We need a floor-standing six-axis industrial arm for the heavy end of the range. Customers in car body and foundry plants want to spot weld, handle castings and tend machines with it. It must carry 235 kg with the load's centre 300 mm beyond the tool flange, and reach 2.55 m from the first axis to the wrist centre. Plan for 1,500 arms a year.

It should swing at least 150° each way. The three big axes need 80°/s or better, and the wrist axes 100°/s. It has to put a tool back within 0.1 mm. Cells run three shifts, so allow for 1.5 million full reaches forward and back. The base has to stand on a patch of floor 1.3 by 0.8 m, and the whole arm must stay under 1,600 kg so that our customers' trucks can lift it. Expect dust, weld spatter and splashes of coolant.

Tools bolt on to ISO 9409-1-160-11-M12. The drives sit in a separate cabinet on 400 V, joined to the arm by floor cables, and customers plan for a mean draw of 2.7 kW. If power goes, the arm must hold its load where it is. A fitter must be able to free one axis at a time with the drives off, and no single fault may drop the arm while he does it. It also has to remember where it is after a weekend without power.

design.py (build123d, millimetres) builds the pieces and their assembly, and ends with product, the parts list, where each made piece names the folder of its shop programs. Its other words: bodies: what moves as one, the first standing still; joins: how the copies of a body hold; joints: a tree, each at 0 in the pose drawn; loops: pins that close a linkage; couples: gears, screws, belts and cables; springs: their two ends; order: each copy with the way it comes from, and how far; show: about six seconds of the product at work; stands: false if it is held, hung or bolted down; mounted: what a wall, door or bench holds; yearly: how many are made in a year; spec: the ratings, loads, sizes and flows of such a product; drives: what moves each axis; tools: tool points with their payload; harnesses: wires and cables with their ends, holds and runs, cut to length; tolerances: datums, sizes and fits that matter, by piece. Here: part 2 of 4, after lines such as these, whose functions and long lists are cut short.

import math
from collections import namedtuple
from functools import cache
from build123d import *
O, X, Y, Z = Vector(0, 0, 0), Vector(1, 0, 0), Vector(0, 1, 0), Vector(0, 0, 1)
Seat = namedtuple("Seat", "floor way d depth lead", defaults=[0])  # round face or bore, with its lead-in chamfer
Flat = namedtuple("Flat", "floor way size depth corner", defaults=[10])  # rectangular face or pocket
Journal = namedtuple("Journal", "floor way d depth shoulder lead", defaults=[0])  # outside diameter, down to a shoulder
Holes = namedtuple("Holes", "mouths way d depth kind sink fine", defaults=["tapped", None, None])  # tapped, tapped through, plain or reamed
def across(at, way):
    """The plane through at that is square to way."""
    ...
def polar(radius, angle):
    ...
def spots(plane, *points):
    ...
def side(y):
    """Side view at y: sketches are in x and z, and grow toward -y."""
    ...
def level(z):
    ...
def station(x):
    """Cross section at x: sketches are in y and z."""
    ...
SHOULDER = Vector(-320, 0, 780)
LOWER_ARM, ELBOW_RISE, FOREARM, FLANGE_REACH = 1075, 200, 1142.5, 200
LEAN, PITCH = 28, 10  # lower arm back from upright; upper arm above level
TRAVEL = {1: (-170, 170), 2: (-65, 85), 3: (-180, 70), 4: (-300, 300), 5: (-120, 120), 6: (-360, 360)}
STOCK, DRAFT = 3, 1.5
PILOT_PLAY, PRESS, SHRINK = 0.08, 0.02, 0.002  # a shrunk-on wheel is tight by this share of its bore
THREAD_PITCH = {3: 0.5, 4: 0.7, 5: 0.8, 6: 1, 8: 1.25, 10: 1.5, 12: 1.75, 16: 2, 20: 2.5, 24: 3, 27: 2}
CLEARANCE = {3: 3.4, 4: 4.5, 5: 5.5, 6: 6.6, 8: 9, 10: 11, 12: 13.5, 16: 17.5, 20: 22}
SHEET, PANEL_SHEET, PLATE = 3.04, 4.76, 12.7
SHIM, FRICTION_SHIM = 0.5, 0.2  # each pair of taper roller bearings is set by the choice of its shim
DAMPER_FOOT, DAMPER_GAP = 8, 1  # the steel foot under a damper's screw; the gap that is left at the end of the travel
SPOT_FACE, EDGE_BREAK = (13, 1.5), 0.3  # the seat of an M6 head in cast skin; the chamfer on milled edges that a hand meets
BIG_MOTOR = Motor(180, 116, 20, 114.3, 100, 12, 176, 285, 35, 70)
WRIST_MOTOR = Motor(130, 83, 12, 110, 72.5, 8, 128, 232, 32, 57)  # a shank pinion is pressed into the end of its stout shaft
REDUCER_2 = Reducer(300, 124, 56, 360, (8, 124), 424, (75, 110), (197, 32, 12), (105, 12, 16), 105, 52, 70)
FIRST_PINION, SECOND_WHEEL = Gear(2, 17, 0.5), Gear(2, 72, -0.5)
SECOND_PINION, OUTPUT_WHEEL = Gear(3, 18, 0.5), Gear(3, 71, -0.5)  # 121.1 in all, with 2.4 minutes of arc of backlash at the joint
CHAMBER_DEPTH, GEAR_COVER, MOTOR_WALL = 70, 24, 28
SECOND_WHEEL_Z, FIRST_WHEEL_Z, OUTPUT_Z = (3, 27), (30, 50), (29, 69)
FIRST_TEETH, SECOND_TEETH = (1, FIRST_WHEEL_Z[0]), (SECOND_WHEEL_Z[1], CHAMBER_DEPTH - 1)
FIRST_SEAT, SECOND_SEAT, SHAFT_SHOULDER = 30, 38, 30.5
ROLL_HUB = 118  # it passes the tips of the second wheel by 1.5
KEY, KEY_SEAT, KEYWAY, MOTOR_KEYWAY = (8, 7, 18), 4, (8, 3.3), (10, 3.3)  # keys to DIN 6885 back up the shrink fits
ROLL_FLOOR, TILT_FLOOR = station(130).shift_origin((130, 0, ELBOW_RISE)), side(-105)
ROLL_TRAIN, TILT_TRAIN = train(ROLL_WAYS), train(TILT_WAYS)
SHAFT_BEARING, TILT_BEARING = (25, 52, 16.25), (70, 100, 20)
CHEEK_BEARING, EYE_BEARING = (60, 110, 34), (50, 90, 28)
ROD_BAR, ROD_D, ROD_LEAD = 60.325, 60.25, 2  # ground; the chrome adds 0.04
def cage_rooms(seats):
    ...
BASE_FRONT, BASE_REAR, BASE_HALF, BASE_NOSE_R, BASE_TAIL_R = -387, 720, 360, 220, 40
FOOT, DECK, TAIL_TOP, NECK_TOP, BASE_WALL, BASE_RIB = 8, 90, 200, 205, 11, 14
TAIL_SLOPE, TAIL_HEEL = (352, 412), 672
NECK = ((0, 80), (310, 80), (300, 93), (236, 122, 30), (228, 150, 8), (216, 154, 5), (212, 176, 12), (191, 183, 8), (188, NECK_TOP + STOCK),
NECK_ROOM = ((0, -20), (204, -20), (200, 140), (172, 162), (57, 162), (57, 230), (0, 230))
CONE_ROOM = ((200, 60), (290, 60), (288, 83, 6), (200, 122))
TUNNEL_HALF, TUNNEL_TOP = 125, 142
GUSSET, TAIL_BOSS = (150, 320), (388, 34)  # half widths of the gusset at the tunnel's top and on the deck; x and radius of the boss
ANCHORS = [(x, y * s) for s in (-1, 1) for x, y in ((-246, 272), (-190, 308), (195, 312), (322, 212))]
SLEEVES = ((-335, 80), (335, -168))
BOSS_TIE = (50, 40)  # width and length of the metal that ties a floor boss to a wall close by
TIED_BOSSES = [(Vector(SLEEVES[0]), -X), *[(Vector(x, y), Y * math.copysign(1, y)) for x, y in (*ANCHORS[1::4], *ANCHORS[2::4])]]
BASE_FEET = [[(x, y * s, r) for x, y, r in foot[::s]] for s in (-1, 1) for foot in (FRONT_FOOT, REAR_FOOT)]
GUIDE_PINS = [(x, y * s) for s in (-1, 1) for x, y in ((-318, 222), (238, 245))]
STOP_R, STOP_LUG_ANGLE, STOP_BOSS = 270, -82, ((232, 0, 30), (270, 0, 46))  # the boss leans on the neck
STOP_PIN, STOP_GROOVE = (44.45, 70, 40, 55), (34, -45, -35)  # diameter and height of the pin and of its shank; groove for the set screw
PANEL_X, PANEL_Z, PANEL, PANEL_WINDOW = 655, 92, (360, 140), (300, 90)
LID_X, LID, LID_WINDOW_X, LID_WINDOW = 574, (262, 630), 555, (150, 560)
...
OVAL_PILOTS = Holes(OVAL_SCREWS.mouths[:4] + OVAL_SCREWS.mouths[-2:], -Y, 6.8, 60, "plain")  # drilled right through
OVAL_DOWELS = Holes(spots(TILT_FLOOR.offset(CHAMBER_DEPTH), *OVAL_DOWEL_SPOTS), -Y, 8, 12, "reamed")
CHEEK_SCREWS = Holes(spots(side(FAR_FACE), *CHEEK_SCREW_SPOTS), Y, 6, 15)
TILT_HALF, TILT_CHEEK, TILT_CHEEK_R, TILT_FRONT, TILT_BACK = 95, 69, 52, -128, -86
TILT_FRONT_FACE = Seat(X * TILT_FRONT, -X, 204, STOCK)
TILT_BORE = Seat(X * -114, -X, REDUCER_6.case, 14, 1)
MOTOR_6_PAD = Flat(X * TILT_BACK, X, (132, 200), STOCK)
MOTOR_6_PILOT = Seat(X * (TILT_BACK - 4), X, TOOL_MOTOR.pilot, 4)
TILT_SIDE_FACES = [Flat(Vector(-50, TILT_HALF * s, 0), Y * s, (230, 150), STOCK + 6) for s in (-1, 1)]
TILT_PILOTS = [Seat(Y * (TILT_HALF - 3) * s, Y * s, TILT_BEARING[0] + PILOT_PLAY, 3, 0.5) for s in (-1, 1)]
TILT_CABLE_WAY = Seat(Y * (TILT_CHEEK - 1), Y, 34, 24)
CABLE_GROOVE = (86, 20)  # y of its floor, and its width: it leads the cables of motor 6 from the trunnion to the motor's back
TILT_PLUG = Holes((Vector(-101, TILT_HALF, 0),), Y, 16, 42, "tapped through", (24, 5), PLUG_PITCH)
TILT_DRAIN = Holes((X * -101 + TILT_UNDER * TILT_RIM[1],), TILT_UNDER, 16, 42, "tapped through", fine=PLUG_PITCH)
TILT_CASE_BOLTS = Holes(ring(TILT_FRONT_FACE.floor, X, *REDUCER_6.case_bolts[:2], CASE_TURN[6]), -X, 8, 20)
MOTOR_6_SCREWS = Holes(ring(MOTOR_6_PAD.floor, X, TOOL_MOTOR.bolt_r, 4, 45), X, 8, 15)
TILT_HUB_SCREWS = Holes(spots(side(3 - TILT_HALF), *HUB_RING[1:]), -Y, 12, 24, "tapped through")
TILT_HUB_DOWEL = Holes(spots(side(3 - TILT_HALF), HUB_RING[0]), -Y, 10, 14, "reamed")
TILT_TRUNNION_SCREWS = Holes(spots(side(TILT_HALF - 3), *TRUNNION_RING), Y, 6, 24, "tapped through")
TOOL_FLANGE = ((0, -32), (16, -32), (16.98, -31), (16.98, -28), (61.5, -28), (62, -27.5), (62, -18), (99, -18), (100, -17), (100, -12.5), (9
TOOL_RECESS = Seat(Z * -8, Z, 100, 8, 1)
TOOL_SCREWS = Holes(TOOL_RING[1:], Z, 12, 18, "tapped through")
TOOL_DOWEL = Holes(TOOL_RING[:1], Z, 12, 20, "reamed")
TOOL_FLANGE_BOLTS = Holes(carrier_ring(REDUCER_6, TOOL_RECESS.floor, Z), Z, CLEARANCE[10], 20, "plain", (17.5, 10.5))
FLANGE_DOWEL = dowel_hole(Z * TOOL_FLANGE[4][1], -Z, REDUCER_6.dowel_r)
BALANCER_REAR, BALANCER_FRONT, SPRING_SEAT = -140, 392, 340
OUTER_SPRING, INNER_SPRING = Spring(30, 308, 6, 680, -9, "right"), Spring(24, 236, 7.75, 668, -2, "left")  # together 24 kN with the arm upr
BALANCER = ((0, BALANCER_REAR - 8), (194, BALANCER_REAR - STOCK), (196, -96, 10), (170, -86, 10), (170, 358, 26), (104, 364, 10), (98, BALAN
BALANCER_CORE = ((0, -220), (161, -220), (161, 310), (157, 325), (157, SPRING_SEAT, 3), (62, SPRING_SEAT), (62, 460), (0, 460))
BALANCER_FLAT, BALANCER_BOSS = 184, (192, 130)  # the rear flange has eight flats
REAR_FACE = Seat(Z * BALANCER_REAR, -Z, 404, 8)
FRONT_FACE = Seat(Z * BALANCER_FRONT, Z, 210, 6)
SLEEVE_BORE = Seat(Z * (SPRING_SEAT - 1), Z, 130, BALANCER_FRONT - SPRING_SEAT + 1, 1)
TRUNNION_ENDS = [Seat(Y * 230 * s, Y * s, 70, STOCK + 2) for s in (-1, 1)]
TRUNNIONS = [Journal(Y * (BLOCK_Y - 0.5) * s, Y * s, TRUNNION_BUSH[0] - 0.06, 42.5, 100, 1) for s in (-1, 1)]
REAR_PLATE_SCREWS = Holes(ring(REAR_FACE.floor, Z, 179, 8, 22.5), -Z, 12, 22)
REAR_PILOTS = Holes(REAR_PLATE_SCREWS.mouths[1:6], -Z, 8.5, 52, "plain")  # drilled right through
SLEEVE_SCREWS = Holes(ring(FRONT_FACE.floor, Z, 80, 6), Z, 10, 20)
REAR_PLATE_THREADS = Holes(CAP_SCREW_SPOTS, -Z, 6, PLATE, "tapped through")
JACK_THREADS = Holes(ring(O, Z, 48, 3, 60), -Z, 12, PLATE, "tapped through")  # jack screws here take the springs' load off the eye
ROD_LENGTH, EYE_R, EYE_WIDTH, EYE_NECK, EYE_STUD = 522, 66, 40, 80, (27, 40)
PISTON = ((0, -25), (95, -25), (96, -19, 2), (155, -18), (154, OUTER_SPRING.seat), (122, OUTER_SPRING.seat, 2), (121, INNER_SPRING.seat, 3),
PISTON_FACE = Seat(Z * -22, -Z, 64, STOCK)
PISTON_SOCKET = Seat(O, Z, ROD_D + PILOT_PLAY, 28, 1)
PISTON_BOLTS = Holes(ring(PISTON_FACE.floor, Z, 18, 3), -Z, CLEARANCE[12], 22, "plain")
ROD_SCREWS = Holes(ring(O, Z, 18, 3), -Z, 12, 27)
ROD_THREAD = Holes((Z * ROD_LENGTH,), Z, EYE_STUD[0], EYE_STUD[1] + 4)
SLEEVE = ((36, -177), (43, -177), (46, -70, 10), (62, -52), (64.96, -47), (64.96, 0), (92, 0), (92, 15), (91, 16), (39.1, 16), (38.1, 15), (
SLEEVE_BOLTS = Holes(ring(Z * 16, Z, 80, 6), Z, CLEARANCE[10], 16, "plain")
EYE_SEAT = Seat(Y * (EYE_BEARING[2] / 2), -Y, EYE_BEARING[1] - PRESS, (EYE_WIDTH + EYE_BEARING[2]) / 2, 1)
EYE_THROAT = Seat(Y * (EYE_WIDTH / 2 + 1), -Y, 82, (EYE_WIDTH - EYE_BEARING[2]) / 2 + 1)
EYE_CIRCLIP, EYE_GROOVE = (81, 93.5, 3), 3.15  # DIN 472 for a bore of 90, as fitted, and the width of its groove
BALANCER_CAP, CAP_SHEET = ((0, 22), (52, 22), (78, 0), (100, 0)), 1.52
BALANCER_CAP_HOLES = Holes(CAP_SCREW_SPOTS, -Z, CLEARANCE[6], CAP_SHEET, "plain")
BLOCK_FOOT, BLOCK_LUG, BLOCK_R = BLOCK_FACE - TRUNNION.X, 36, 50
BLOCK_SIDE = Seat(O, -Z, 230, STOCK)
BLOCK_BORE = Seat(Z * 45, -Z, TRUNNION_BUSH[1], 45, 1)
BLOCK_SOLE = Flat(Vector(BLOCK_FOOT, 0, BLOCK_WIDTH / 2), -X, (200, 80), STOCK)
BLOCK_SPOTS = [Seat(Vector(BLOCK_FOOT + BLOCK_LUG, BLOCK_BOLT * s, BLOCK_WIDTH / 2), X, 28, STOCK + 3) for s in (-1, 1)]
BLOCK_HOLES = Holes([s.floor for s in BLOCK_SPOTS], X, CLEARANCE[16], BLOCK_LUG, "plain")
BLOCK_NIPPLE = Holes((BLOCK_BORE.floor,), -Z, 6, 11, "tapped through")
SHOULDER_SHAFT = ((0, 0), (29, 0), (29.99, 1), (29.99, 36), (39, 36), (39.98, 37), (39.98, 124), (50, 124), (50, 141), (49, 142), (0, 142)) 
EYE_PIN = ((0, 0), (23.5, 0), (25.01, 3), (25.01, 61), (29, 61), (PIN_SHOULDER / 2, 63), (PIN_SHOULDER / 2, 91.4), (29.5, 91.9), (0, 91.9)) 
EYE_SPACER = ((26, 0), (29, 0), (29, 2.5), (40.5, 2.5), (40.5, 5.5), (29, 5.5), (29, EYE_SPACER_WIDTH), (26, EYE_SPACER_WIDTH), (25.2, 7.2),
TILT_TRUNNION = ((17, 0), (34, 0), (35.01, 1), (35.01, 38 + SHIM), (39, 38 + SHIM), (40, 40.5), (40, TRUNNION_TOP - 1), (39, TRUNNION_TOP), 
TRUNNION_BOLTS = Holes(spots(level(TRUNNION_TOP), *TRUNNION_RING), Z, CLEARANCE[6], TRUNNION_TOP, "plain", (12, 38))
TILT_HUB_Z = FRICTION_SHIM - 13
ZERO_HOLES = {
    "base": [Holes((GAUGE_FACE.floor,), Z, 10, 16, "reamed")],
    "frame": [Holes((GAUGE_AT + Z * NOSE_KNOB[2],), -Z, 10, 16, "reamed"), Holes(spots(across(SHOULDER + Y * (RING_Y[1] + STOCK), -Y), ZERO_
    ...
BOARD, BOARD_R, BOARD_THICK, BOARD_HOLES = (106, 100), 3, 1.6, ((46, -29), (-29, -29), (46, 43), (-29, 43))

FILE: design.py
BOARD_PLANE = Plane((189, FRAME_FAR, 615), x_dir=-X, z_dir=Y)
POSTS, POST_BOSS, BATTERY_AT = (30, 50), 10, (14, 84)
POST_FACES = [Seat(p, Y, 22, STOCK) for p in spots(BOARD_PLANE.offset(POST_BOSS), *BOARD_HOLES)]  # cut with the cover's face, so that the plungers stay clear of the buttons
POST_HOLES = Holes([face.floor for face in POST_FACES], Y, 3, 8)
BATTERY_HOLES = Holes(spots(BOARD_PLANE, *[(BATTERY_AT[0] + 32 * s, BATTERY_AT[1]) for s in (-1, 1)]), Y, 3, 8)
BUTTONS = [(x, y) for y in (12, -12) for x in (-22, 4, 30)]
ENABLE_BUTTON = (4, -38)
GUARD_CENTRE, GUARD, GUARD_WELL = Vector(0, 24, SHEET), (BOX[0] - 4, 88), 18  # on the cover, under its two middle screws
BASE_NETS = ("+24V", "GND", "TX+", "TX-", "RX+", "RX-", "PTC0", "PTC6", "RELEASE", "RELEASE", "GND", "GND")  # in each socket the cables' screens take the next poles
LINK_NETS = (*[f"BRAKE{n}" for n in TRAVEL], "RELEASE", "RELEASE", "+24V", "+24V", *["GND"] * 5, "CHECK")
MOTOR_NETS = {n: (*[name + end for name in (f"EXC{(n + 1) // 2}", f"SIN{n}", f"COS{n}") for end in "+-"], f"BRAKE{n}", "GND", f"PTC{n - 1}", f"PTC{n}") for n in TRAVEL}
SOCKET_X, LINK_X = (-42, -20, 7, 36), -9  # sockets for the base and each pair of motors; the one that joins the boards. No two have as many poles
POWER_SOCKET, SIGNAL_SOCKET, SOCKET_DEPTH = ((-50, 0), (110, 46)), ((95, 0), 26), 22

# ---- Cable clamps: foot, up, along the cable, bore, the wall that their screws pass from behind, and the height of the bore's bottom
Clamp = namedtuple("Clamp", "foot up along bore wall rise", defaults=[0, 5])
CLAMP_EAR, CLAMP_WIDTH = 6, 20
CAP_WAY = Y.rotate(Axis.X, CAP_ENTRY)
CLAMPS = {
    "base": Clamp(Vector(BRIDGE[0], POWER_SOCKET[0][0], BRIDGE[3]), Z, X, 27),
    "swing": Clamp(Vector(-135, -10, FRAME_DECK), Z, X, 32, rise=22),
    "box": Clamp(Vector(100, 36, FRAME_DECK), Z, X, 22, rise=27),
    "arm foot": Clamp(Vector(-40, 34, 255), -Y, Z, 26, 19.5),
    "arm head": Clamp(Vector(10, -320, 905), Y, Z, 42, 18),
    "hose": Clamp(HOSE_CLAMP_AT, Z, Y, 42),
    "housing": Clamp(Vector(-60, 70, TOP_PAD[4]), Z, X, 17),
    "cap": Clamp(CASE_RIM.floor + X * GEAR_COVER + CAP_WAY * 110, X, CAP_WAY, 25, rise=19.5),
    "tube": Clamp(Vector(TUBE_PAD[0], -62, 0), Y, X, 17, -62 - TUBE_PAD[2]),
    "wrist": Clamp(Vector(150, 146, 44), Y, X, 20, rise=24.5),
}
FRAME_CLAMPS = ("swing", "box")
SLIDING_CLAMPS = ("cap", "wrist")  # these only guide: the sleeve fills less than half of their bore, and turns in it


def clamp_plane(clamp):
    return Plane(clamp.foot, x_dir=clamp.along.cross(clamp.up), z_dir=clamp.up)


def clamp_holes(name):
    clamp = CLAMPS[name]
    mouths = spots(clamp_plane(clamp).offset(-clamp.wall), *[((clamp.bore / 2 + 11) * s, 0) for s in (-1, 1)])
    return Holes(mouths, -clamp.up, CLEARANCE[6], clamp.wall, "plain", SPOT_FACE) if clamp.wall else Holes(mouths, clamp.up, 6, 12)


def lug_face(stop):
    return stop.half + stop.damper[2] + DAMPER_GAP


def damper_hole(stop, centre, angle, offset, facing):
    """In a face that lies this far beside the radius at this angle."""
    plane = across(centre + Y * (stop.tip + math.copysign(stop.damper[1] / 2, stop.root - stop.tip)), -Y)
    mouth, ahead = spots(plane, *[Vector((stop.inside + stop.outside) / 2, v).rotate(Axis.Z, angle) for v in (offset, offset + facing)])
    return Holes((mouth,), ahead - mouth, 8, 14)


# The dampers of axis 2 stand on the frame's block, those of axis 3 on the lugs of the arm housing
DAMPER_2_HOLES = [damper_hole(SHOULDER_STOP, SHOULDER, SHOULDER_STOP.angle, SHOULDER_STOP.half * s, s) for s in (-1, 1)]
DAMPER_3_HOLES = [damper_hole(ELBOW_STOP, O, ELBOW_STOP.angle - end, lug_face(ELBOW_STOP) * s, -s) for s, end in zip((1, -1), TRAVEL[3])]

# ---- Where the links stand
AT_LOWER = Pos(SHOULDER) * Rot(0, LEAN, 0)
AT_UPPER = AT_LOWER * Pos(ELBOW) * Rot(0, PITCH - LEAN, 0)
AT_TUBE = AT_UPPER * Pos(ROLL_AXIS)
AT_WRIST = AT_TUBE * Pos(-FOREARM, 0, 0)
EYE = (AT_LOWER * Pos(CRANK.X, TRUNNION.Y, CRANK.Y)).position
EYE_REACH = (EYE - TRUNNION).length
AT_BALANCER = Plane(TRUNNION, x_dir=Y.cross(EYE - TRUNNION), z_dir=EYE - TRUNNION).location
ROD_END = EYE_REACH - EYE_NECK - ROD_LENGTH
SPRING_ROOM = round(SPRING_SEAT - ROD_END, 2)


# ======== Sketches and features that the pieces share


def band(circles, grow=0):
    """A face inside a belt laid anticlockwise round circles (x, y, radius); a negative radius is a hollow."""
    discs = [(Vector(x, y), r + grow) for x, y, r in circles]
    straights = []
    for (a, ra), (b, rb) in zip(discs, discs[1:] + discs[:1]):
        along, lean = (b - a).normalized(), (ra - rb) / (b - a).length
        out = along * lean + Vector(along.Y, -along.X) * math.sqrt(1 - lean**2)
        straights.append((a + out * ra, b + out * rb))
    edges = []
    for (a, b), (c, _) in zip(straights, straights[1:] + straights[:1]):
        edges.append(Edge.make_line(a, b))
        if (c - b).length > 1e-4:
            edges.append(Edge.make_tangent_arc(b, b - a, c))
    return Face(Wire(edges))


def outline(points, grow=0):
    """A face from corners (x, y) or (x, y, radius)."""
    corners = [Vector(*p[:2]) for p in points]
    if sum(a.cross(b).Z for a, b in zip(corners, corners[1:] + corners[:1])) < 0:
        return outline(points[::-1], grow)
    circles = []
    for k, point in enumerate(points):
        back, on = (corners[k - 1] - corners[k]).normalized(), (corners[(k + 1) % len(points)] - corners[k]).normalized()
        radius, centre = point[2] if len(point) > 2 else 0, corners[k]
        if radius:
            centre += (back + on).normalized() * (radius / math.sin(math.radians(back.get_angle(on)) / 2))
        circles.append((centre.X, centre.Y, math.copysign(radius, on.cross(back).Z)))
    return band(circles, grow)


def panel(centre, size, radius):
    (x, y), (w, h) = tuple(centre)[:2], size
    return outline([(x + w / 2 * s, y + h / 2 * t, radius) for s, t in ((-1, -1), (1, -1), (1, 1), (-1, 1))])


def disc(centre, radius):
    return Face(Wire.make_circle(radius, Plane(Vector(centre))))


def pad(plane, sketch, length, draft=0, mode=Mode.ADD):
    """Extrudes a sketch from a plane, narrowing by the draft."""
    if draft:
        solid = Solid.extrude_taper(sketch, Z * abs(length), draft)
        add(plane * (solid if length > 0 else solid.mirror(Plane.XY)), mode=mode)
    else:
        extrude(plane * sketch, length, dir=plane.z_dir, mode=mode)


def spin(profile, at=O, way=Z, mode=Mode.ADD, seam=0):
    """Revolves corners (radius, height) about the axis through at."""
    plane = across(at, way)
    out = plane.from_local_coords(polar(1, seam)) - plane.origin
    return revolve(Plane(at, x_dir=out, z_dir=out.cross(way)) * outline(profile), Axis(at, way), mode=mode)


def tube(bore, outside, start, end):
    return ((bore / 2, start), (outside / 2, start), (outside / 2, end), (bore / 2, end))


def thread_pitch(holes):
    return holes.fine or THREAD_PITCH.get(holes.d)


def drill_depth(holes):
    """How deep the drill's full diameter goes."""
    return holes.depth + (3 * thread_pitch(holes) if holes.kind == "tapped" else 0)


def drill_size(holes):
    if holes.kind.startswith("tapped"):
        return {8: 6.8, 12: 10.2}.get(holes.d, holes.d - thread_pitch(holes))
    return holes.d - 0.2 * (holes.kind == "reamed")


def cut_profile(cut):
    """The half section of what a seat, a journal or a hole takes away."""
    r = cut.d / 2
    if isinstance(cut, Holes):
        core, deep = drill_size(cut) / 2, drill_depth(cut)
        tip = [(0, -deep - 0.6 * core), (core, -deep), (core, -cut.depth)] if deep > cut.depth else [(0, -deep - 0.6 * core * (cut.kind == "reamed"))]
        mouth = [(r, -cut.sink[1]), (cut.sink[0] / 2, -cut.sink[1]), (cut.sink[0] / 2, 1)] if cut.sink else [(r, 1)]
        return [*tip, (r, -cut.depth), *mouth, (0, 1)]
    far, lead = (cut.shoulder / 2, -cut.lead) if isinstance(cut, Journal) else (0, cut.lead)
    wall = [(r, cut.depth - cut.lead), (r + 1.5 * lead, cut.depth + cut.lead / 2)] if lead else [(r, cut.depth + 0.5)]
    return [(far, 0), (r, 0), *wall, (far, wall[-1][1])]


def machine(*cuts):
    """Takes seats, flats, journals and holes out of the piece that is being built."""
    swarf = []
    for cut in cuts:
        if isinstance(cut, Flat):
            swarf.append(extrude(across(cut.floor, cut.way) * panel(O, cut.size, cut.corner), cut.depth + 0.5, dir=cut.way, mode=Mode.PRIVATE))
        elif isinstance(cut, Holes):
            hole = spin(cut_profile(cut), mode=Mode.PRIVATE)
            swarf += [across(mouth, cut.way) * hole for mouth in cut.mouths]
        else:
            swarf.append(spin(cut_profile(cut), cut.floor, cut.way, Mode.PRIVATE, seam=37))
    add(swarf, mode=Mode.SUBTRACT, clean=False)


def motor_flange(motor, centre=O, grow=0):
    """A square with its corners cut."""
    half, cut = motor.square / 2 + grow, (motor.corner + grow) * math.sqrt(2) - motor.square / 2 - grow
    corners = [Vector(half, cut * s).rotate(Axis.Z, 90 * k) + Vector(centre) for k in range(4) for s in (-1, 1)]
    return outline([(p.X, p.Y) for p in corners])


# ======== Castings: each is its skin, less its cored rooms, less what is machined


def stop_block(stop, centre, mode=Mode.ADD):
    sketch = panel(((stop.inside + stop.outside) / 2, 0), (stop.outside - stop.inside, 2 * stop.half), 2).rotate(Axis.Z, stop.angle)
    pad(across(centre + Y * stop.tip, -Y), sketch, 1.35 * (stop.tip - stop.root), mode=mode)


def stop_lugs(stop, corners, travel, y, thick):
    """The two lugs of the other link, which squeeze a damper against the stop just past the ends of the travel."""
    face = lug_face(stop)
    for s, end in zip((1, -1), travel):
        pad(side(y), outline([(u, (face + v) * s, *r) for u, v, *r in corners]).rotate(Axis.Z, stop.angle - end), thick)


def base_body(inset, bottom):
    nose = (BASE_FRONT + BASE_NOSE_R, BASE_HALF - BASE_NOSE_R)
    tail = (BASE_REAR + 5 - BASE_TAIL_R, BASE_HALF - BASE_TAIL_R)
    plan = band([(nose[0], -nose[1], BASE_NOSE_R), (tail[0], -tail[1], BASE_TAIL_R), (*tail, BASE_TAIL_R), (*nose, BASE_NOSE_R)], -inset)
    deck, top = DECK - inset, TAIL_TOP + STOCK - 2 * inset
    view = [(-450, -50), (800, -50), (800, top), (TAIL_SLOPE[1] + inset / 2, top, 30 - inset), (TAIL_SLOPE[0] + inset / 2, deck, 20), (-450, deck)]
    with BuildPart() as body:
        pad(level(bottom), plan, 260, DRAFT)
        pad(side(400), outline(view), 800, mode=Mode.INTERSECT)
        fillet([e for e in body.edges() if e.bounding_box().min.Z > deck - 1 and (abs(e.center().Y) > 1 or abs(e.center().X - 380) > 100)], 8 if inset else 14)
    return body.part


@cache
def base_skin():
    with BuildPart() as skin:
        add(base_body(0, FOOT))
        spin(NECK)
        pad(station(150), outline([(-TUNNEL_HALF - 10, 80), (TUNNEL_HALF + 10, 80), (TUNNEL_HALF - 10, TUNNEL_TOP, 30), (10 - TUNNEL_HALF, TUNNEL_TOP, 30)]), 260)
        pad(station(TAIL_SLOPE[0]), outline([(-GUSSET[1], DECK - 2), (GUSSET[1], DECK - 2), (GUSSET[0], TUNNEL_TOP - 2), (-GUSSET[0], TUNNEL_TOP - 2)]), 40)
        pad(level(TUNNEL_TOP - 4), disc((TAIL_BOSS[0], 0), TAIL_BOSS[1]), TAIL_TOP + STOCK - TUNNEL_TOP + 4, 3)
        for x, y in ANCHORS[3::4]:
            spin(((0, DECK), (52, DECK, 8), (60, 210), (0, 210)), Vector(x, y), mode=Mode.SUBTRACT)
        pad(level(DECK - 5), band(STOP_BOSS).rotate(Axis.Z, STOP_LUG_ANGLE + 180), NECK_TOP + STOCK - DECK + 5, 3)
        for spot in GUIDE_PINS:
            pad(level(DECK - 5), disc(spot, 17), 14, 10)
        for foot in BASE_FEET:
            pad(level(FOOT + 1), band(foot), -FOOT - STOCK - 1, 3)
    return skin.part


@cache
def base_rooms():
    with BuildPart() as under:
        add(base_body(BASE_WALL, -20))
        split(bisect_by=station(PANEL_X - BASE_WALL), keep=Keep.BOTTOM)
        spin(CONE_ROOM)
        pad(level(FOOT), disc(O, 220), 200, mode=Mode.SUBTRACT)
        for s in (-1, 1):
            pad(level(FOOT), panel((420, 117 * s), (500, BASE_RIB), 0), DECK - FOOT, mode=Mode.SUBTRACT)
        for x, y in (*ANCHORS, *SLEEVES):
            pad(level(-STOCK), disc((x, y), 37), 200, mode=Mode.SUBTRACT)
        for boss, way in TIED_BOSSES:
            pad(level(-STOCK), band([(p.X, p.Y, BOSS_TIE[0] / 2) for p in (boss, boss + way * BOSS_TIE[1])]), 200, mode=Mode.SUBTRACT)
        for x, y in ANCHORS[3::4]:
            pad(level(DECK - BASE_WALL - 2), disc((x, y), 72), 130, mode=Mode.SUBTRACT)
        for x, y in (*ANCHORS[1::4], *ANCHORS[2::4]):  # ribs from the neck to the floor bolts
            pad(level(FOOT + 12), band([(x / 2, y / 2, 7), (x, y, 7)]), 100, mode=Mode.SUBTRACT)
        pad(level(BRIDGE[2]), panel((BRIDGE[0], 0), (BRIDGE[1], 234), 0), BRIDGE[3] - BRIDGE[2], mode=Mode.SUBTRACT)
        spin(tube(0, 32, BRIDGE[3] - EARTH_FACE.floor.Z, STOCK), EARTH_FACE.floor, mode=Mode.SUBTRACT)
        spin(NECK_ROOM)
        pad(station(120), panel((0, 52), (2 * TUNNEL_HALF - 50, 148), 16), 330)
    with BuildPart() as rear:
        pad(side(400), outline([(TAIL_HEEL - 7, -20), (780, -20), (780, 186), (BASE_REAR, 186)]), 800)
        pad(station(PANEL_X), panel((0, 60), (620, 220), 24), 100)
        split(bisect_by=level(-20))
        pad(station(PANEL_X + 1), panel((0, PANEL_Z), PANEL_WINDOW, 12), -BASE_WALL - 1)
    with BuildPart() as window:
        pad(level(TAIL_TOP - 30), panel((LID_WINDOW_X, 0), LID_WINDOW, 20), 60)
    return under.part, rear.part, window.part


def make_base():
    with BuildPart() as base:
        add(base_skin())
        add(base_rooms(), mode=Mode.SUBTRACT)
        machine(BASE_SOLES, BASE_BOLT_FACE, *SLEEVE_HOLES, EARTH_FACE, EARTH_HOLE)
        machine(NECK_FACE, NECK_PILOT, NECK_BORE, LID_FACE, *ANCHOR_SINKS, *ANCHOR_HOLES, STOP_FACE, STOP_SEAT)
        machine(*TAIL_BOSS_SEATS, GAUGE_FACE, BASE_DOWEL, *BASE_TOP_HOLES)
        machine(BASE_BOLTS, *ZERO_HOLES["base"], STOP_SCREW, GUIDE_PIN_HOLES, LID_SCREWS, PANEL_SCREWS, BOTTOM_SCREWS, BASE_SIDE_HOLES, clamp_holes("base"))
    return base.part


def cut_facets(inset=0):
    """The flat faces that draw the near side of the frame in toward the front and the skirt."""
    for a, b, c in (map(Vector, corners) for corners in FACETS):
        normal = (b - a).cross(c - a)
        split(bisect_by=Plane(a, z_dir=normal * math.copysign(1, normal.Y)).offset(inset))


def tub_cone(inset=0, floor=SKIRT_Z[1]):
    radius = lambda z: SKIRT_R + 1 + (z - SKIRT_Z[1]) * math.tan(math.radians(TUB_FLARE)) - inset
    return ((0, floor), (radius(floor), floor, inset), (radius(900), 900), (0, 900))


def frame_tub():
    with BuildPart() as tub:
        pad(side(0), outline(NEAR_OUTLINE), -FRAME_NEAR, 1)
        cut_facets()
        fillet(tub.edges().filter_by(lambda e: e.bounding_box().max.X < -390 and e.bounding_box().max.Y < -200), 22)
        pad(side(0), outline(FAR_OUTLINE), -FRAME_FAR, 1)
        spin(tub_cone(), mode=Mode.INTERSECT)
    return tub.part


def rounded_pad(plane, sketch, length, radius, draft=DRAFT):
    """A drafted pad with its far edge rounded."""
    with BuildPart() as part:
        pad(plane, sketch, length, draft)
        fillet(part.faces().sort_by(Axis(plane.origin, plane.z_dir * length))[-1].edges(), radius)
    return part.part


def stop_lug():
    with BuildPart() as lug:
        pad(level(STOP_LUG_Z), panel((STOP_R + 4, 0), (44, STOP_LUG), 6), 40)
        pad(level(SKIRT_Z[0] - 2), panel((STOP_R + 4, 0), (46, STOP_LUG_PAD), 8), 85)
    return lug.part.rotate(Axis.Z, STOP_LUG_ANGLE)


@cache
def frame_skin():
    with BuildPart() as skin:
        add(frame_tub())
        spin(tube(0, 2 * SKIRT_R, SKIRT_Z[0], FRAME_DECK), seam=10)
        add(stop_lug())
        add(rounded_pad(level(NOSE_KNOB[2] + 60), disc(NOSE_KNOB[:2], NOSE_KNOB[3]), -60, 6))
        add(rounded_pad(side(CHANNEL[0] + 5), band(SLAB_OUTLINE), CHANNEL[0] + 5 - FRAME_SLAB, 8, 1))
        pad(side(FRAME_NEAR + 8), outline(STEP_OUTLINE), FRAME_NEAR + 8 - FRAME_STEP, 20)
        add(rounded_pad(side(CHANNEL[0] + 5), band([(SHOULDER.X, SHOULDER.Z, EAR_R), (*SLAB_OUTLINE[0][:2], 54)]), CHANNEL[0] + 5 - EAR_Y, 14))
        spin(((0, -EAR_Y - 2), (EAR_BOSS_R + 4, -EAR_Y - 2), (EAR_BOSS_R - 6, STOCK - EAR_BOSS_Y, 8), (0, STOCK - EAR_BOSS_Y)), SHOULDER, -Y)
        add(rounded_pad(side(EAR_Y + 6), band(EAR_RIB), EAR_Y + 9 - EAR_BOSS_Y, 10, 5))
        pad(side(EAR_Y + 10), disc(KEEPER_AT, 25), EAR_Y + 10 - KEEPER_FACE.floor.Y + STOCK, 3)
        for spot in FORK_PADS:
            add(rounded_pad(side(-270), band([(*spot, FORK_PAD_R), (spot[0], spot[1] + 45, FORK_PAD_R - 6)]), -270 - FORK_PAD_Y, 6, 2))
        for spot in SIDE_BOSSES:
            pad(side(FRAME_NEAR + 8), disc(spot, 26), FRAME_NEAR + 18 - FRAME_SLAB, 20)
        spin(((0, RING_Y[0] - 2), (RING_R, RING_Y[0] - 2), (RING_R - 3, RING_Y[1] + STOCK, 10), (0, RING_Y[1] + STOCK)), SHOULDER, Y)
        stop_block(SHOULDER_STOP, SHOULDER)
        add(rounded_pad(across(SHOULDER + Y * (RING_Y[0] - 2), -Y), disc(polar(*MARK_BOSS[:2]), MARK_BOSS[2]), -50, 8))
        pad(level(SKIRT_Z[1] + 5), panel(MOTOR_1_AT, (MOTOR_1_BOSS, MOTOR_1_BOSS), 32), MOTOR_1_AT.Z + STOCK - SKIRT_Z[1] - 5, 1)
        pad(side(FRAME_FAR - 4), panel(BOX_AT, BOX, 22), FRAME_FAR - 4 - BOX_FACE_Y - STOCK, 1)
        pad(level(FRAME_DECK), (outline(BOX_FOOT) & disc(O, SKIRT_R - 1)).face(), BOX_WALL)
        split(bisect_by=level(RING_TOP), keep=Keep.BOTTOM)  # a flat to stand on while the skirt is bored
        machine(*SKIRT_GROOVES)  # cored
    return skin.part


def frame_pocket():
    with BuildPart() as pocket:
        pad(side(CHANNEL[1]), outline(WALL_POCKET), CHANNEL[1] - FRAME_SLAB - FRAME_WALL - 2)
        cut_facets(FRAME_WALL)
        pad(side(CHANNEL[1]), panel((200, FRAME_DECK + 100), (400, 200), 0), CHANNEL[1] - CHANNEL[0] - 46)
        spin(tub_cone(26, FRAME_DECK), mode=Mode.INTERSECT)
    return pocket.part

@cache
def frame_rooms():
    with BuildPart() as channel:
        pad(station(-700), outline(CHANNEL_SECTION), 1100)
        pad(station(-100), outline([(BALANCER_ROOM, 440, 90), (0, 440), (0, 900), (BALANCER_ROOM, 900)]), 500)
        add(frame_pocket())
        spin(((0, 90), (RING_RECESS[0], 90), (RING_RECESS[0] - 1, RING_Y[0] + RING_RECESS[1] - 3), (RING_RECESS[0] - 4, RING_Y[0] + RING_RECESS[1]), (REDUCER_2.case / 2 - STOCK, RING_Y[0] + RING_RECESS[1]), (REDUCER_2.case / 2 - STOCK, 200), (0, 200)), SHOULDER, Y)
        spin(tube(0, EAR_BORE.d - 2 * STOCK, 200, 360), SHOULDER, -Y)
        pad(side(CHANNEL[0] + 20), disc(SLAB_OUTLINE[0][:2], ACCESS_HOLE_D / 2), 140)
        for x, z, d, _ in CABLE_WINDOWS:
            pad(side(FRAME_FAR + 20), disc((x, z), d / 2), 60)
        pad(side(FRAME_FAR), panel(BOX_AT, (BOX[0] - 2 * BOX_WALL - 4, BOX[1] - 2 * BOX_WALL), 12), -140)
        for spot in BOARD_HOLES:
            pad(BOARD_PLANE, disc(spot, 8), POST_BOSS + STOCK, 5, Mode.SUBTRACT)
        stop_block(SHOULDER_STOP, SHOULDER, Mode.SUBTRACT)
        for mouth in BLOCK_SCREWS.mouths[2:]:
            pad(side(FRAME_FAR), panel((mouth.X, mouth.Z), (84, 44), 14), -34, mode=Mode.SUBTRACT)
    with BuildPart() as chamber:
        spin(SKIRT_ROOM, seam=10)
        pad(level(SKIRT_Z[1] + 5), panel((MOTOR_1_AT.X, 260), (MOTOR_1_BOSS, 110), 0), 60, mode=Mode.SUBTRACT)
        add(stop_lug(), mode=Mode.SUBTRACT)
        for angle in FEED_RIB_ANGLES:
            pad(level(SKIRT_Z[1] + 5).rotated((0, 0, angle)), panel((FEED_RIB_R, 0), FEED_RIB, 0), 60, mode=Mode.SUBTRACT)
        spin(tube(0, BIG_MOTOR.pilot - 2 * STOCK, -73, 30), MOTOR_1_AT)
    return channel.part, chamber.part


def make_frame():
    with BuildPart() as frame:
        add(frame_skin())
        add(frame_rooms(), mode=Mode.SUBTRACT)
        machine(FRAME_FLANGE_SEAT, FRAME_PILOT, SWING_SEAL_SEAT, MOTOR_1_PAD, MOTOR_1_PILOT)
        machine(RING_FACE, RING_BORE, BOX_FACE, KEEPER_FACE, EAR_FACE, EAR_BORE, *BLOCK_FACES, *POST_FACES)
        machine(FRAME_BOLTS, MOTOR_1_SCREWS, RING_BOLTS, STOP_HOLES, KEEPER_SCREW, BLOCK_SCREWS, FORK_PAD_HOLES, *SIDE_HOLES, *SKIRT_HOLES, BOX_SCREWS, DECK_PLUGS, DECK_DRAINS)
        machine(POST_HOLES, BATTERY_HOLES, *DAMPER_2_HOLES, *ZERO_HOLES["frame"], *map(clamp_holes, FRAME_CLAMPS))
    return frame.part


def arm_body(inset, foot_inset=0):
    """The side outline, drafted both ways from the parting, within the front outline."""
    wall = lambda z: foot_inset if z <= ARM_FOOT_TOP else inset
    front_view = [(y - wall(z), z, *r) for y, z, *r in ARM_INNER] + [(y + wall(z), z, *r) for y, z, *r in ARM_OUTER]
    side_view = [(x - math.copysign(wall(z) - inset, x), z, r) for x, z, r in ARM_OUTLINE]
    parting = outline(side_view, -inset)
    with BuildPart() as body:
        loft([side(ARM_PARTING) * parting, side(-345) * outline(side_view, -inset - ARM_DRAW).translate(X * ARM_SHIFT)], ruled=True)
        pad(side(ARM_PARTING), parting, -245, DRAFT)
        pad(station(-300), outline(front_view), 600, mode=Mode.INTERSECT)
        flanks = [f for f in body.faces() if abs(f.normal_at().Y) > 0.6]
        rims = [e for f in flanks for e in f.edges() if sum(e in g.edges() for g in flanks) == 1]
        if inset:
            chamfer(rims, 5)
        else:
            fillet(rims, ARM_EDGE_R)
    return body.part


@cache
def lower_arm_skin():
    with BuildPart() as skin:
        add(arm_body(0))
        spin(HUB, way=Y, seam=80)
        stop_lugs(SHOULDER_STOP, SHOULDER_LUG, TRAVEL[2], SHOULDER_LUG_Y, SHOULDER_LUG_THICK)
        stop_block(ELBOW_STOP, ELBOW)
        for x, z, y in ARM_BOSSES:
            pad(side(y + 14), disc((x, z), 21), 14, 25)
    return skin.part


@cache
def lower_arm_webs():
    with BuildPart() as webs:
        for y in WEBS:
            pad(side(y), band(WEB_OUTLINE), WEB_THICK)
        spin(tube(0, PIN_BOSS, -10, STOCK), PIN_BOSS_FACE.floor, -Y)
        pad(side(0), disc((-10, 10), 72), 200, mode=Mode.SUBTRACT)
    return webs.part


@cache
def lower_arm_rooms():
    with BuildPart() as mouth:
        pad(side(MOUTH_Y[1]), outline(MOUTH), MOUTH_Y[1] - MOUTH_Y[0])
        fillet([e for e in mouth.edges().filter_by(Axis.X) if e.center().Z > 0 and e.center().Y < 0], 30)
    with BuildPart() as cheek:
        pad(side(MOUTH_Y[0] + 35), outline([*MOUTH[:2], (260, 100), (112, 100), (CHEEK_R - 4, -CHEEK_R, CHEEK_R - 4), (-70, -CHEEK_R, CHEEK_R), (-160, 10), (-260, 10)]), 100)
    with BuildPart() as room:
        add(arm_body(ARM_WALL, ARM_FOOT_WALL))
        spin(tube(0, 150, -MOUTH_Y[0], 240), way=-Y, mode=Mode.SUBTRACT)
        spin(((0, 140), (158, 140), (156, 198, 8), (112, STOCK - ELBOW_BOLT_FACE.floor.Y, 8), (0, STOCK - ELBOW_BOLT_FACE.floor.Y)), ELBOW, -Y, Mode.SUBTRACT)
        pad(side(ARM_INNER[-1][0]), outline(HEAD_RIM), HEAD_RIM_DEPTH, mode=Mode.SUBTRACT)
        for clamp in (CLAMPS["arm foot"], CLAMPS["arm head"]):
            pad(clamp_plane(clamp), panel(O, (clamp.bore + 44, CLAMP_WIDTH + 10), 8), -16, mode=Mode.SUBTRACT)
        add([mouth.part, cheek.part])
        spin(((0, 20), (134, 20), (126, HUB_FLOOR, 5), (HUB_OPENING, HUB_FLOOR), (HUB_OPENING, 130), (0, 130)), way=Y)
        spin(((0, 180), (48, 180), (48, 205), (52, 205), (52, 260), (0, 260)), way=-Y)
        spin(tube(0, 2 * ELBOW_OPENING, 230, 370), ELBOW, -Y)
        pad(station(-ELBOW_OPENING - 14), disc(*OPENING_LAND), 60)
        add(lower_arm_webs(), mode=Mode.SUBTRACT)
        fillet([e for e in room.edges(Select.NEW) if mouth.part.distance_to(e @ 0.5) > 1], WEB_ROOT_R)
        for end in spots(side(0), *WALL_ENDS):
            spin(WALL_FLARE, end, Y, Mode.SUBTRACT, seam=-90)
    with BuildPart() as well:
        spin(ELBOW_WELL, ELBOW, -Y)
    return room.part, well.part


def make_lower_arm():
    with BuildPart() as arm:
        add([lower_arm_skin(), lower_arm_webs()])
        add(lower_arm_rooms(), mode=Mode.SUBTRACT)
        machine(HUB_PILOT, ELBOW_PILOT, ELBOW_BOLT_FACE, CHEEK_SEAT, PIN_FACE, PIN_HEAD_SEAT, PIN_BOSS_FACE, PIN_BORE)
        machine(ELBOW_CENTRE, ELBOW_JACK_SCREW, WEB_HOLE, *ARM_DOWELS, *ZERO_HOLES["lower arm"])
        machine(HUB_BOLTS, ELBOW_BOLTS, JACK_SCREWS, PIN_KEEPER_SCREW, ARM_SMALL_HOLES, ARM_INNER_HOLES, ARM_BOSS_HOLES, clamp_holes("arm foot"), clamp_holes("arm head"))
    return arm.part


def roll_case(radii, grow=0):
    return band([(c.X, c.Y, r) for c, r in zip(ROLL_TRAIN, radii)], grow)


@cache
def arm_housing_skin():
    front, rear, half, under, top = TOP_PAD
    with BuildPart() as skin:
        spin(BARREL, ROLL_AXIS, X, seam=-90)
        spin(ELBOW_RING, way=Y, seam=90)
        split(bisect_by=station(RING_FLAT.floor.X + STOCK), keep=Keep.BOTTOM)
        add(rounded_pad(ROLL_FLOOR.offset(CHAMBER_DEPTH + STOCK), roll_case(CASE_RADII), CASE_FRONT - CASE_FACE.floor.X - STOCK, 10, 0))
        spin(tube(0, 2 * ELBOW_STOP.outside + 14, -ELBOW_STOP.tip - STOCK, 150), way=-Y, mode=Mode.SUBTRACT, seam=90)  # room for the stop on the lower arm
        stop_lugs(ELBOW_STOP, ELBOW_LUG, TRAVEL[3], -80, 69)
        pad(ROLL_FLOOR, motor_flange(WRIST_MOTOR, ROLL_TRAIN[3]), -MOTOR_WALL - STOCK)
        pad(station(front), outline([(-70, 250), (70, 250), (78, under, 6), (half, under, 4), (half, top, 4), (-half, top, 4), (-half, under, 4), (-78, under, 6)]), rear - front)
        pad(level(270), panel(HOSE_CLAMP_AT, (78, 50), 8), HOSE_CLAMP_AT.Z - 270)
        add(rounded_pad(side(-60), disc(NOSE_BOSS[:2], NOSE_BOSS[2] + 2), -60 - NOSE_BOSS[3], 5, 3))
        for plug in ELBOW_PLUGS:
            pad(across(*plug.mouths, -plug.way), disc(O, 17), 45)
    return skin.part


@cache
def arm_housing_rooms():
    with BuildPart() as barrel:
        spin(BARREL_ROOM, ROLL_AXIS, X, seam=90)
        spin(((0, -110), (174, -110), (170, -52, 8), (139, -30, 10), (132, 30, 12), (0, 30)), way=Y, mode=Mode.SUBTRACT, seam=90)
        add(rounded_pad(ROLL_FLOOR.offset(90), roll_case(CHAMBER_RADII), -90, 4, 0))
    with BuildPart() as elbow:
        spin(ELBOW_ROOM, way=Y, seam=90)
    return barrel.part, elbow.part


def make_arm_housing():
    with BuildPart() as housing:
        add(arm_housing_skin())
        add(arm_housing_rooms(), mode=Mode.SUBTRACT)
        machine(ELBOW_FACE, ELBOW_BORE, MOTOR_3_PAD, MOTOR_3_PILOT, ELBOW_STOP_HOLES, *ELBOW_PLUGS, *DAMPER_3_HOLES, *ZERO_HOLES["arm housing"])
        machine(NOSE_FACE, NOSE_BORE, MOTOR_4_PAD, MOTOR_4_PILOT, CASE_FACE, CASE_RIM, REAR_BORE, *ROLL_SEATS, *cage_rooms(ROLL_SEATS), MOTOR_4_BORE)
        machine(ELBOW_CASE_BOLTS, MOTOR_3_SCREWS, MOTOR_4_SCREWS, CASE_SCREWS, CASE_DOWELS, TOP_PAD_HOLES, clamp_holes("hose"), clamp_holes("housing"))
        machine(CASE_PILOTS, RING_FLAT, NOSE_BOSS_RECESS, NOSE_BOSS_HOLE)
    return housing.part


@cache
def arm_tube_skin():
    with BuildPart() as skin:
        spin(TUBE, way=X, seam=-90)
        pad(side(-70), panel((TUBE_PAD[0], 0), (TUBE_PAD[1] + 8, TUBE_PAD[1] + 8), 12), -70 - TUBE_PAD[2], 10)
    return skin.part


@cache
def arm_tube_rooms():
    x, length, height = TUBE_WINDOW
    with BuildPart() as room:
        spin(TUBE_ROOM, way=X, seam=-90)
        pad(side(-40), band([(x + (length - height) / 2 * s, 0, height / 2) for s in (-1, 1)]), 80)
        pad(side(-62), panel((TUBE_PAD[0], 0), (44, 70), 8), 20, mode=Mode.SUBTRACT)
    return (room.part,)


def make_arm_tube():
    with BuildPart() as arm:
        add(arm_tube_skin())
        add(arm_tube_rooms(), mode=Mode.SUBTRACT)
        machine(TUBE_FACE, TUBE_PILOT, TUBE_BOLT_FACE, TUBE_END, REAR_JOURNAL, FRONT_JOURNAL, SEAL_JOURNAL)
        machine(TUBE_BOLTS, TUBE_DOWEL, *ZERO_HOLES["arm tube"], TUBE_END_SCREWS, TUBE_END_DOWEL, clamp_holes("tube"))
    return arm.part


@cache
def wrist_housing_skin():
    with BuildPart() as skin:
        spin(((0, 330), (WRIST_R - 8, 330), (WRIST_R, 390, 100), (WRIST_R, NECK_X + STOCK), (80, NECK_X + STOCK + 1), (79, NECK_X + 8), (0, NECK_X + 10)), way=X, seam=-90)
        loft([station(x) * panel(((y0 + y1) / 2, 0), (y1 - y0, 2 * half), r) for x, y0, y1, half, r in WRIST_SECTIONS])
        pad(side(0), band(FAR_CHEEK, 4), -FAR_FACE - STOCK, DRAFT)
        pad(side(0), (band(FAR_CHEEK, 4) & panel(O, (520, 300), 0)).face(), 125, DRAFT)
        for y in ROOT_RIB_Y:
            pad(side(y), outline([*ROOT_RIB, *[(x, -z, *r) for x, z, *r in ROOT_RIB[::-1]]]), -12)
        add(rounded_pad(TILT_FLOOR.offset(CHAMBER_DEPTH + STOCK), band(OVAL), SHALLOW_FLOOR - 9 - CHAMBER_DEPTH - STOCK, 12, 0))
    return skin.part


@cache
def wrist_housing_rooms():
    with BuildPart() as fork:
        pad(side(FORK_HALF), outline(FORK_ROOT), 2 * FORK_HALF)
        pad(side(-FORK_HALF), band(SHAFT_BOSS), -SHAFT_BOSS_HEIGHT, 5, Mode.SUBTRACT)
        for hole in DAMPER_5_HOLES:
            pad(across(*hole.mouths, -hole.way), disc(O, WRIST_DAMPER[0] / 2 + 2), 30, mode=Mode.SUBTRACT)
            pad(across(*hole.mouths, hole.way), disc(O, WRIST_DAMPER[0] / 2 + 4), 10)
    with BuildPart() as gears:
        pad(TILT_FLOOR.offset(SHALLOW_FLOOR), band(OVAL, -22), 60)
        spin(tube(0, 120, 100, NEAR_BOSS), way=-Y, mode=Mode.SUBTRACT, seam=90)
        pad(TILT_FLOOR, band(DEEP_CHAMBER), 30)
    with BuildPart() as cables:
        pad(side(FORK_HALF + 12), band(FAR_CHEEK, -16), -70)
        spin(tube(0, 118, 100, FAR_BOSS), way=Y, mode=Mode.SUBTRACT)
        pad(clamp_plane(CLAMPS["wrist"]), panel(O, (54, CLAMP_WIDTH + 2), 5), -40, mode=Mode.SUBTRACT)
        pad(side(MOTOR_5_PAD.floor.Y + STOCK), outline(MOTOR_ROOM), -220)
        spin(((0, 325), (72, 325), (95, 365, 20), (97, NECK_X - 60, 20), (66, NECK_X - 36, 8), (66, NECK_X + 60), (0, NECK_X + 60)), way=X, seam=-90)
    with BuildPart() as bores:
        spin(tube(0, TILT_PASSAGES[0].d - 2 * STOCK, -135, FAR_FACE), way=Y)
        for seat in TILT_SEAL_SEATS:
            spin(tube(0, seat.d - 2 * STOCK, STOCK, 45), seat.floor, seat.way)
    return fork.part, gears.part, cables.part, bores.part


def make_wrist_housing():
    with BuildPart() as wrist:
        add(wrist_housing_skin())
        add(wrist_housing_rooms(), mode=Mode.SUBTRACT)
        machine(OVAL_FACE, CHEEK_FACE, *TILT_SEATS, *TILT_SEAL_SEATS, *TILT_PASSAGES, *TILT_SHAFT_SEATS, *cage_rooms(TILT_SHAFT_SEATS), MOTOR_5_PAD, MOTOR_5_PILOT, MOTOR_5_BORE, WRIST_SPIGOT_FACE, WRIST_FACE)
        machine(MOTOR_5_SCREWS, WRIST_BOLTS, OVAL_SCREWS, OVAL_DOWELS, CHEEK_SCREWS, *DAMPER_5_HOLES)
        machine(OVAL_PILOTS, WRIST_DOWEL, *NECK_HOLES, *ZERO_HOLES["wrist housing"], clamp_holes("wrist"))
    return wrist.part


@cache
def tilt_body_skin():
    with BuildPart() as cheeks:
        pad(side(110), band([(0, 0, TILT_CHEEK_R), (-100, 57, 0), (-120, 56, 0), (-120, -56, 0), (-100, -57, 0)]), 220)
        pad(level(-80), outline([(-125, -80), (-100, -TILT_HALF - STOCK - 3), (60, -TILT_HALF - STOCK), (60, TILT_HALF + STOCK), (-100, TILT_HALF + STOCK + 3), (-125, 80)]), 160, mode=Mode.INTERSECT)
        pad(level(-80), outline([(TILT_BACK, -TILT_CHEEK), (70, -TILT_CHEEK - 3), (70, TILT_CHEEK + 3), (TILT_BACK, TILT_CHEEK)]), 160, mode=Mode.SUBTRACT)
        pad(station(TILT_CHEEK_R + 1), panel((CABLE_GROOVE[0] - 15, 0), (32, CABLE_GROOVE[1] + 2), 6), -TILT_CHEEK_R - 1, DRAFT, Mode.SUBTRACT)
    with BuildPart() as skin:
        spin(((0, TILT_FRONT - STOCK), (93.5, TILT_FRONT - STOCK), (TILT_RIM[1], -100), (94, TILT_BACK + STOCK), (0, TILT_BACK + STOCK)), way=X, seam=90)
        add(cheeks.part)
    return skin.part


@cache
def tilt_body_rooms():
    with BuildPart() as room:
        spin(((0, -180), (73, -180), (73, -113), (58, -111), (56, -100, 4), (22, -100), (22, -60), (0, -60)), way=X)
    return (room.part,)

def make_tilt_body():
    with BuildPart() as body:
        add(tilt_body_skin())
        add(tilt_body_rooms(), mode=Mode.SUBTRACT)
        machine(TILT_FRONT_FACE, TILT_BORE, MOTOR_6_PAD, MOTOR_6_PILOT, *TILT_SIDE_FACES, *TILT_PILOTS, TILT_CABLE_WAY)
        machine(TILT_CASE_BOLTS, MOTOR_6_SCREWS, TILT_HUB_SCREWS, TILT_HUB_DOWEL, TILT_TRUNNION_SCREWS, TILT_PLUG, TILT_DRAIN, *ZERO_HOLES["tilt body"])
    return body.part


@cache
def balancer_housing_skin():
    with BuildPart() as skin:
        spin(BALANCER, seam=45)
        for s in (-1, 1):
            spin(((0, 150), (48, 150), (42, BLOCK_Y + 2), (29, BLOCK_Y + STOCK), (28, 233), (0, 234)), way=Y * s)
        with BuildSketch(level(-200)):
            Circle(220)
            RegularPolygon(BALANCER_FLAT, 8, major_radius=False, rotation=22.5, mode=Mode.SUBTRACT)
        extrude(amount=130, mode=Mode.SUBTRACT)
        pad(station(BALANCER_BOSS[0] - 32), disc((0, BALANCER_BOSS[1]), 20), 32, 10)  # boss for the lifting eye
    return skin.part


@cache
def balancer_housing_rooms():
    with BuildPart() as room:
        spin(BALANCER_CORE, seam=45)
    return (room.part,)


def make_balancer_housing():
    with BuildPart() as housing:
        add(balancer_housing_skin())
        add(balancer_housing_rooms(), mode=Mode.SUBTRACT)
        machine(REAR_FACE, FRONT_FACE, SLEEVE_BORE, *TRUNNION_ENDS, *TRUNNIONS, REAR_PLATE_SCREWS, SLEEVE_SCREWS)
        machine(REAR_PILOTS)
    return housing.part


# ======== Balancer


def turned(profile, *cuts):
    with BuildPart() as part:
        spin(profile)
        if cuts:
            machine(*cuts)
    return part.part


def make_piston():
    with BuildPart() as piston:
        spin(PISTON)
        machine(PISTON_FACE, PISTON_SOCKET, PISTON_BOLTS)
    return piston.part


def make_piston_rod():
    with BuildPart() as rod:
        Cylinder(ROD_D / 2, ROD_LENGTH, align=(Align.CENTER, Align.CENTER, Align.MIN))
        chamfer(rod.edges().filter_by(GeomType.CIRCLE), ROD_LEAD)
        machine(ROD_SCREWS, ROD_THREAD)
    return rod.part


def guide_sleeve_skin():
    (spigot, _), (flange, _), top = SLEEVE[5], SLEEVE[6], SLEEVE[8][1]
    return turned([(0, SLEEVE[0][1]), *SLEEVE[1:4], (spigot + 2, SLEEVE[3][1] + 2), (spigot + STOCK, -STOCK), (flange + 2, -STOCK), (flange + STOCK, top + STOCK), (0, top + STOCK)])


def guide_sleeve_rooms():
    (mouth, tail), (bore, _) = SLEEVE[0], SLEEVE[-1]
    return (turned([(0, tail - 40), (mouth, tail - 40), SLEEVE[0], SLEEVE[-1], (bore, 60), (0, 60)]),)


def make_guide_sleeve():
    with BuildPart() as sleeve:
        spin(SLEEVE)
        machine(SLEEVE_BOLTS)
    return sleeve.part


@cache
def rod_eye_skin():
    half = EYE_WIDTH / 2
    with BuildPart() as skin:
        spin(((0, -half), (EYE_R - 2, -half, 6), (EYE_R, 0), (EYE_R - 2, half, 6), (0, half)), way=Y, seam=-90)
        spin(((0, EYE_R - 14), (half - 1, EYE_R - 14), (half - 1, EYE_NECK + EYE_STUD[1] + 2), (0, EYE_NECK + EYE_STUD[1] + STOCK)), way=-Z)
    return skin.part


def rod_eye_rooms():
    with BuildPart() as room:
        spin(tube(0, EYE_THROAT.d - 2 * STOCK, -45, 45), way=Y)
    return (room.part,)


def eye_stud():
    """The threaded stud, from its tip to its shoulder."""
    r, tip = EYE_STUD[0] / 2, -EYE_NECK - EYE_STUD[1]
    return [(0, tip), (r - 1.5, tip), (r, tip + 1.5), (r, -EYE_NECK - 5), (r - 1.5, -EYE_NECK - 5), (r - 1.5, -EYE_NECK), (30, -EYE_NECK)]


def make_rod_eye():
    with BuildPart() as eye:
        add(rod_eye_skin())
        add(rod_eye_rooms(), mode=Mode.SUBTRACT)
        spin([*eye_stud(), (30, -140), (0, -140)], mode=Mode.SUBTRACT)
        machine(EYE_SEAT, EYE_THROAT)
        spin(tube(0, EYE_CIRCLIP[1], EYE_BEARING[2], EYE_BEARING[2] + EYE_GROOVE), EYE_SEAT.floor, EYE_SEAT.way, Mode.SUBTRACT)
    return eye.part


def make_spring(spring):
    """The room that a coil takes. It is coiled hot, tempered, ground, shot-peened and preset"""
    with BuildPart() as coil:
        spin(tube(spring.outside - 2 * spring.wire, spring.outside, 0, SPRING_ROOM - spring.seat))
    return coil.part


def make_outer_spring():
    return make_spring(OUTER_SPRING)


def make_inner_spring():
    return make_spring(INNER_SPRING)


def rear_plate_blank():
    with BuildPart() as plate:
        with BuildSketch():
            Circle(193)
            RegularPolygon(BALANCER_FLAT, 8, major_radius=False, rotation=22.5, mode=Mode.INTERSECT)
            Circle(32, mode=Mode.SUBTRACT)
            with Locations(*[(p.X, p.Y) for p in REAR_PLATE_SCREWS.mouths]):
                Circle(CLEARANCE[12] / 2, mode=Mode.SUBTRACT)
        extrude(amount=PLATE)
    return plate.part


def make_rear_plate():
    with BuildPart() as plate:
        add(rear_plate_blank())
        machine(REAR_PLATE_THREADS, JACK_THREADS)
    return plate.part


def make_balancer_cap():
    slant = CAP_SHEET * math.tan(math.atan2(BALANCER_CAP[1][1], BALANCER_CAP[2][0] - BALANCER_CAP[1][0]) / 2)
    outside = [(r + slant * (0 < k < 3), z + CAP_SHEET) for k, (r, z) in enumerate(BALANCER_CAP)]
    with BuildPart() as cap:
        spin([*BALANCER_CAP, *outside[::-1]])
        machine(BALANCER_CAP_HOLES)
    return cap.part


@cache
def trunnion_block_skin():
    foot, lug, end = BLOCK_FOOT - STOCK, BLOCK_FOOT + BLOCK_LUG + STOCK, BLOCK_BOLT + 19
    half = [(foot, end, 6), (lug, end, 10), (lug, BLOCK_R + 1, 2), (BLOCK_R + 1, BLOCK_R + 1, BLOCK_R)]
    return rounded_pad(level(-STOCK), outline(half + [(x, -y, r) for x, y, r in half[::-1]]), BLOCK_WIDTH + STOCK, 4, 1)


@cache
def make_trunnion_block():
    with BuildPart() as block:
        add(trunnion_block_skin())
        machine(BLOCK_SIDE, BLOCK_BORE, BLOCK_SOLE, *BLOCK_SPOTS, BLOCK_HOLES, BLOCK_NIPPLE)
    return block.part


# ======== Pins, hubs and the tool flange

PULLER_THREAD = Holes((Z * SHOULDER_SHAFT[-1][1],), Z, 24, 30)
SHAFT_HEAD_HOLE = Holes((Vector(0, 28, SHOULDER_SHAFT[-1][1]),), Z, 8, 12)
EYE_PIN_THREAD = Holes((Z * EYE_PIN[-1][1],), Z, 16, 24)


def stop_pin_profile():
    d, height, shank, length = STOP_PIN
    fit, (root, start, end) = shank / 2 - 0.03, STOP_GROOVE
    groove = ((fit, start), (root / 2, start), (root / 2, end), (fit, end))
    return ((0, -length), (fit - 1, -length), (fit, 1 - length), *groove, (fit, 0), (d / 2, 0), (d / 2, height - 2), (d / 2 - 2, height), (0, height))


def make_stop_pin():
    with BuildPart() as pin:
        spin(stop_pin_profile())
    return pin.part


def make_shoulder_shaft():
    with BuildPart() as shaft:
        spin(SHOULDER_SHAFT)
        machine(PULLER_THREAD, SHAFT_HEAD_HOLE)
    return shaft.part


def make_eye_pin():
    with BuildPart() as pin:
        spin(EYE_PIN)
        machine(EYE_PIN_THREAD)
    return pin.part


def make_eye_spacer():
    with BuildPart() as spacer:
        spin(EYE_SPACER)
    return spacer.part


def make_tilt_trunnion():
    with BuildPart() as trunnion:
        spin(TILT_TRUNNION)
        machine(TRUNNION_BOLTS)
    return trunnion.part


def make_tool_flange():
    with BuildPart() as flange:
        spin(TOOL_FLANGE)
        machine(TOOL_RECESS, TOOL_SCREWS, TOOL_DOWEL, TOOL_FLANGE_BOLTS, FLANGE_DOWEL)
    return flange.part


# ======== Gears


def tip_radius(gear):
    return gear.module * (gear.teeth / 2 + 1 + gear.shift)


def teeth(gear):
    """An involute spur gear of 20 degrees, with a tooth on +x."""
    pressure = math.radians(20)
    pitch_r, tip = gear.module * gear.teeth / 2, tip_radius(gear)
    base, root = pitch_r * math.cos(pressure), tip - 2.25 * gear.module
    involute = lambda angle: math.tan(angle) - angle
    thick = gear.module * (math.pi / 2 + 2 * gear.shift * math.tan(pressure)) - gear.thinning
    half = lambda r: math.degrees(thick / 2 / pitch_r + involute(pressure) - involute(math.acos(min(base / r, 1))))
    start, step, edges = max(base, root), 360 / gear.teeth, []
    radii = [start + (tip - start) * share for share in ((0, 0.12, 0.35, 0.65, 1) if gear.teeth < 30 else (0, 0.5, 1))]
    for k in range(gear.teeth):
        at = lambda r, s: polar(r, k * step + s * half(r))
        for s in (-1, 1):
            edges += [Edge.make_three_point_arc(*[at(r, s) for r in radii[i : i + 3]]) for i in range(0, len(radii) - 1, 2)]
            if root < base:
                edges.append(Edge.make_line(at(root, s), at(base, s)))
        edges += [Edge.make_line(at(tip, -1), at(tip, 1)), Edge.make_line(at(root, 1), polar(root, (k + 1) * step - half(root)))]
    return Face(Wire(edges))


def hob(gear, start, end):
    """Cuts the teeth between two heights of a blank."""
    extrude(level(start) * (disc(O, tip_radius(gear) + 2) - teeth(gear)), end - start, dir=Z, mode=Mode.SUBTRACT)


def keyway(bore, width, depth, length):
    pad(level(0), panel(((bore / 2 + depth) / 2, 0), (bore / 2 + depth, width), 0), length, mode=Mode.SUBTRACT)


def key_sketch(length=KEY[2]):
    return band([((length - KEY[0]) / 2 * s, 0, KEY[0] / 2) for s in (-1, 1)])


def key_plane(seat, wheel_z):
    """The floor of a key seat to DIN 6885."""
    return Plane((seat / 2 - KEY_SEAT, 0, sum(wheel_z) / 2), x_dir=Z, z_dir=X)


def shaft_profile(*steps):
    """A pinion shaft between its two journals, from steps (radius, end)."""
    journal, z, corners = SHAFT_BEARING[0] / 2 + PRESS / 2, -1, []
    for radius, end in steps:
        corners += [(radius, z), (radius, end)]
        z = end
    low, high = -1 - SHAFT_BEARING[2] + 0.5, z + SHAFT_BEARING[2] - 0.5
    return [(0, low), (journal - 0.8, low), (journal, low + 0.8), (journal, -1), *corners, (journal, z), (journal, high - 0.8), (journal - 0.8, high), (0, high)]


def wheel_profile(gear, bore, width):
    return [(bore / 2, 0.8), (bore / 2 + 0.8, 0), (tip_radius(gear), 0), (tip_radius(gear), width), (bore / 2 + 0.8, width), (bore / 2, width - 0.8)]


FIRST_WIDTH, SECOND_WIDTH = (end - start for start, end in (FIRST_WHEEL_Z, SECOND_WHEEL_Z))
FIRST_SHAFT = shaft_profile((SHAFT_SHOULDER / 2, 1), (tip_radius(FIRST_PINION), FIRST_TEETH[1]), (FIRST_SEAT * (1 + SHRINK) / 2, CHAMBER_DEPTH))
SECOND_SHAFT = shaft_profile((SHAFT_SHOULDER / 2, 1), (SECOND_SEAT * (1 + SHRINK) / 2, SECOND_TEETH[0]), (tip_radius(SECOND_PINION), SECOND_TEETH[1]), (SHAFT_SHOULDER / 2, CHAMBER_DEPTH))
RIM = [(tip_radius(OUTPUT_WHEEL), z) for z in OUTPUT_Z]
ROLL_WHEEL = [(27, -1), (55, -1), (55, -4), (55.5, SHIM - 5), (ROLL_HUB / 2, SHIM - 5), (ROLL_HUB / 2, OUTPUT_Z[0]), *RIM, (32.5, OUTPUT_Z[1]), (32.5, 92), (31.5, 94), (29, 94), (27, 92)]
TILT_WHEEL = [(0, TILT_HUB_Z), (34, TILT_HUB_Z), (35.01, TILT_HUB_Z + 1), (35.01, 25), (40, 25), (40, OUTPUT_Z[0]), *RIM, (0, OUTPUT_Z[1])]
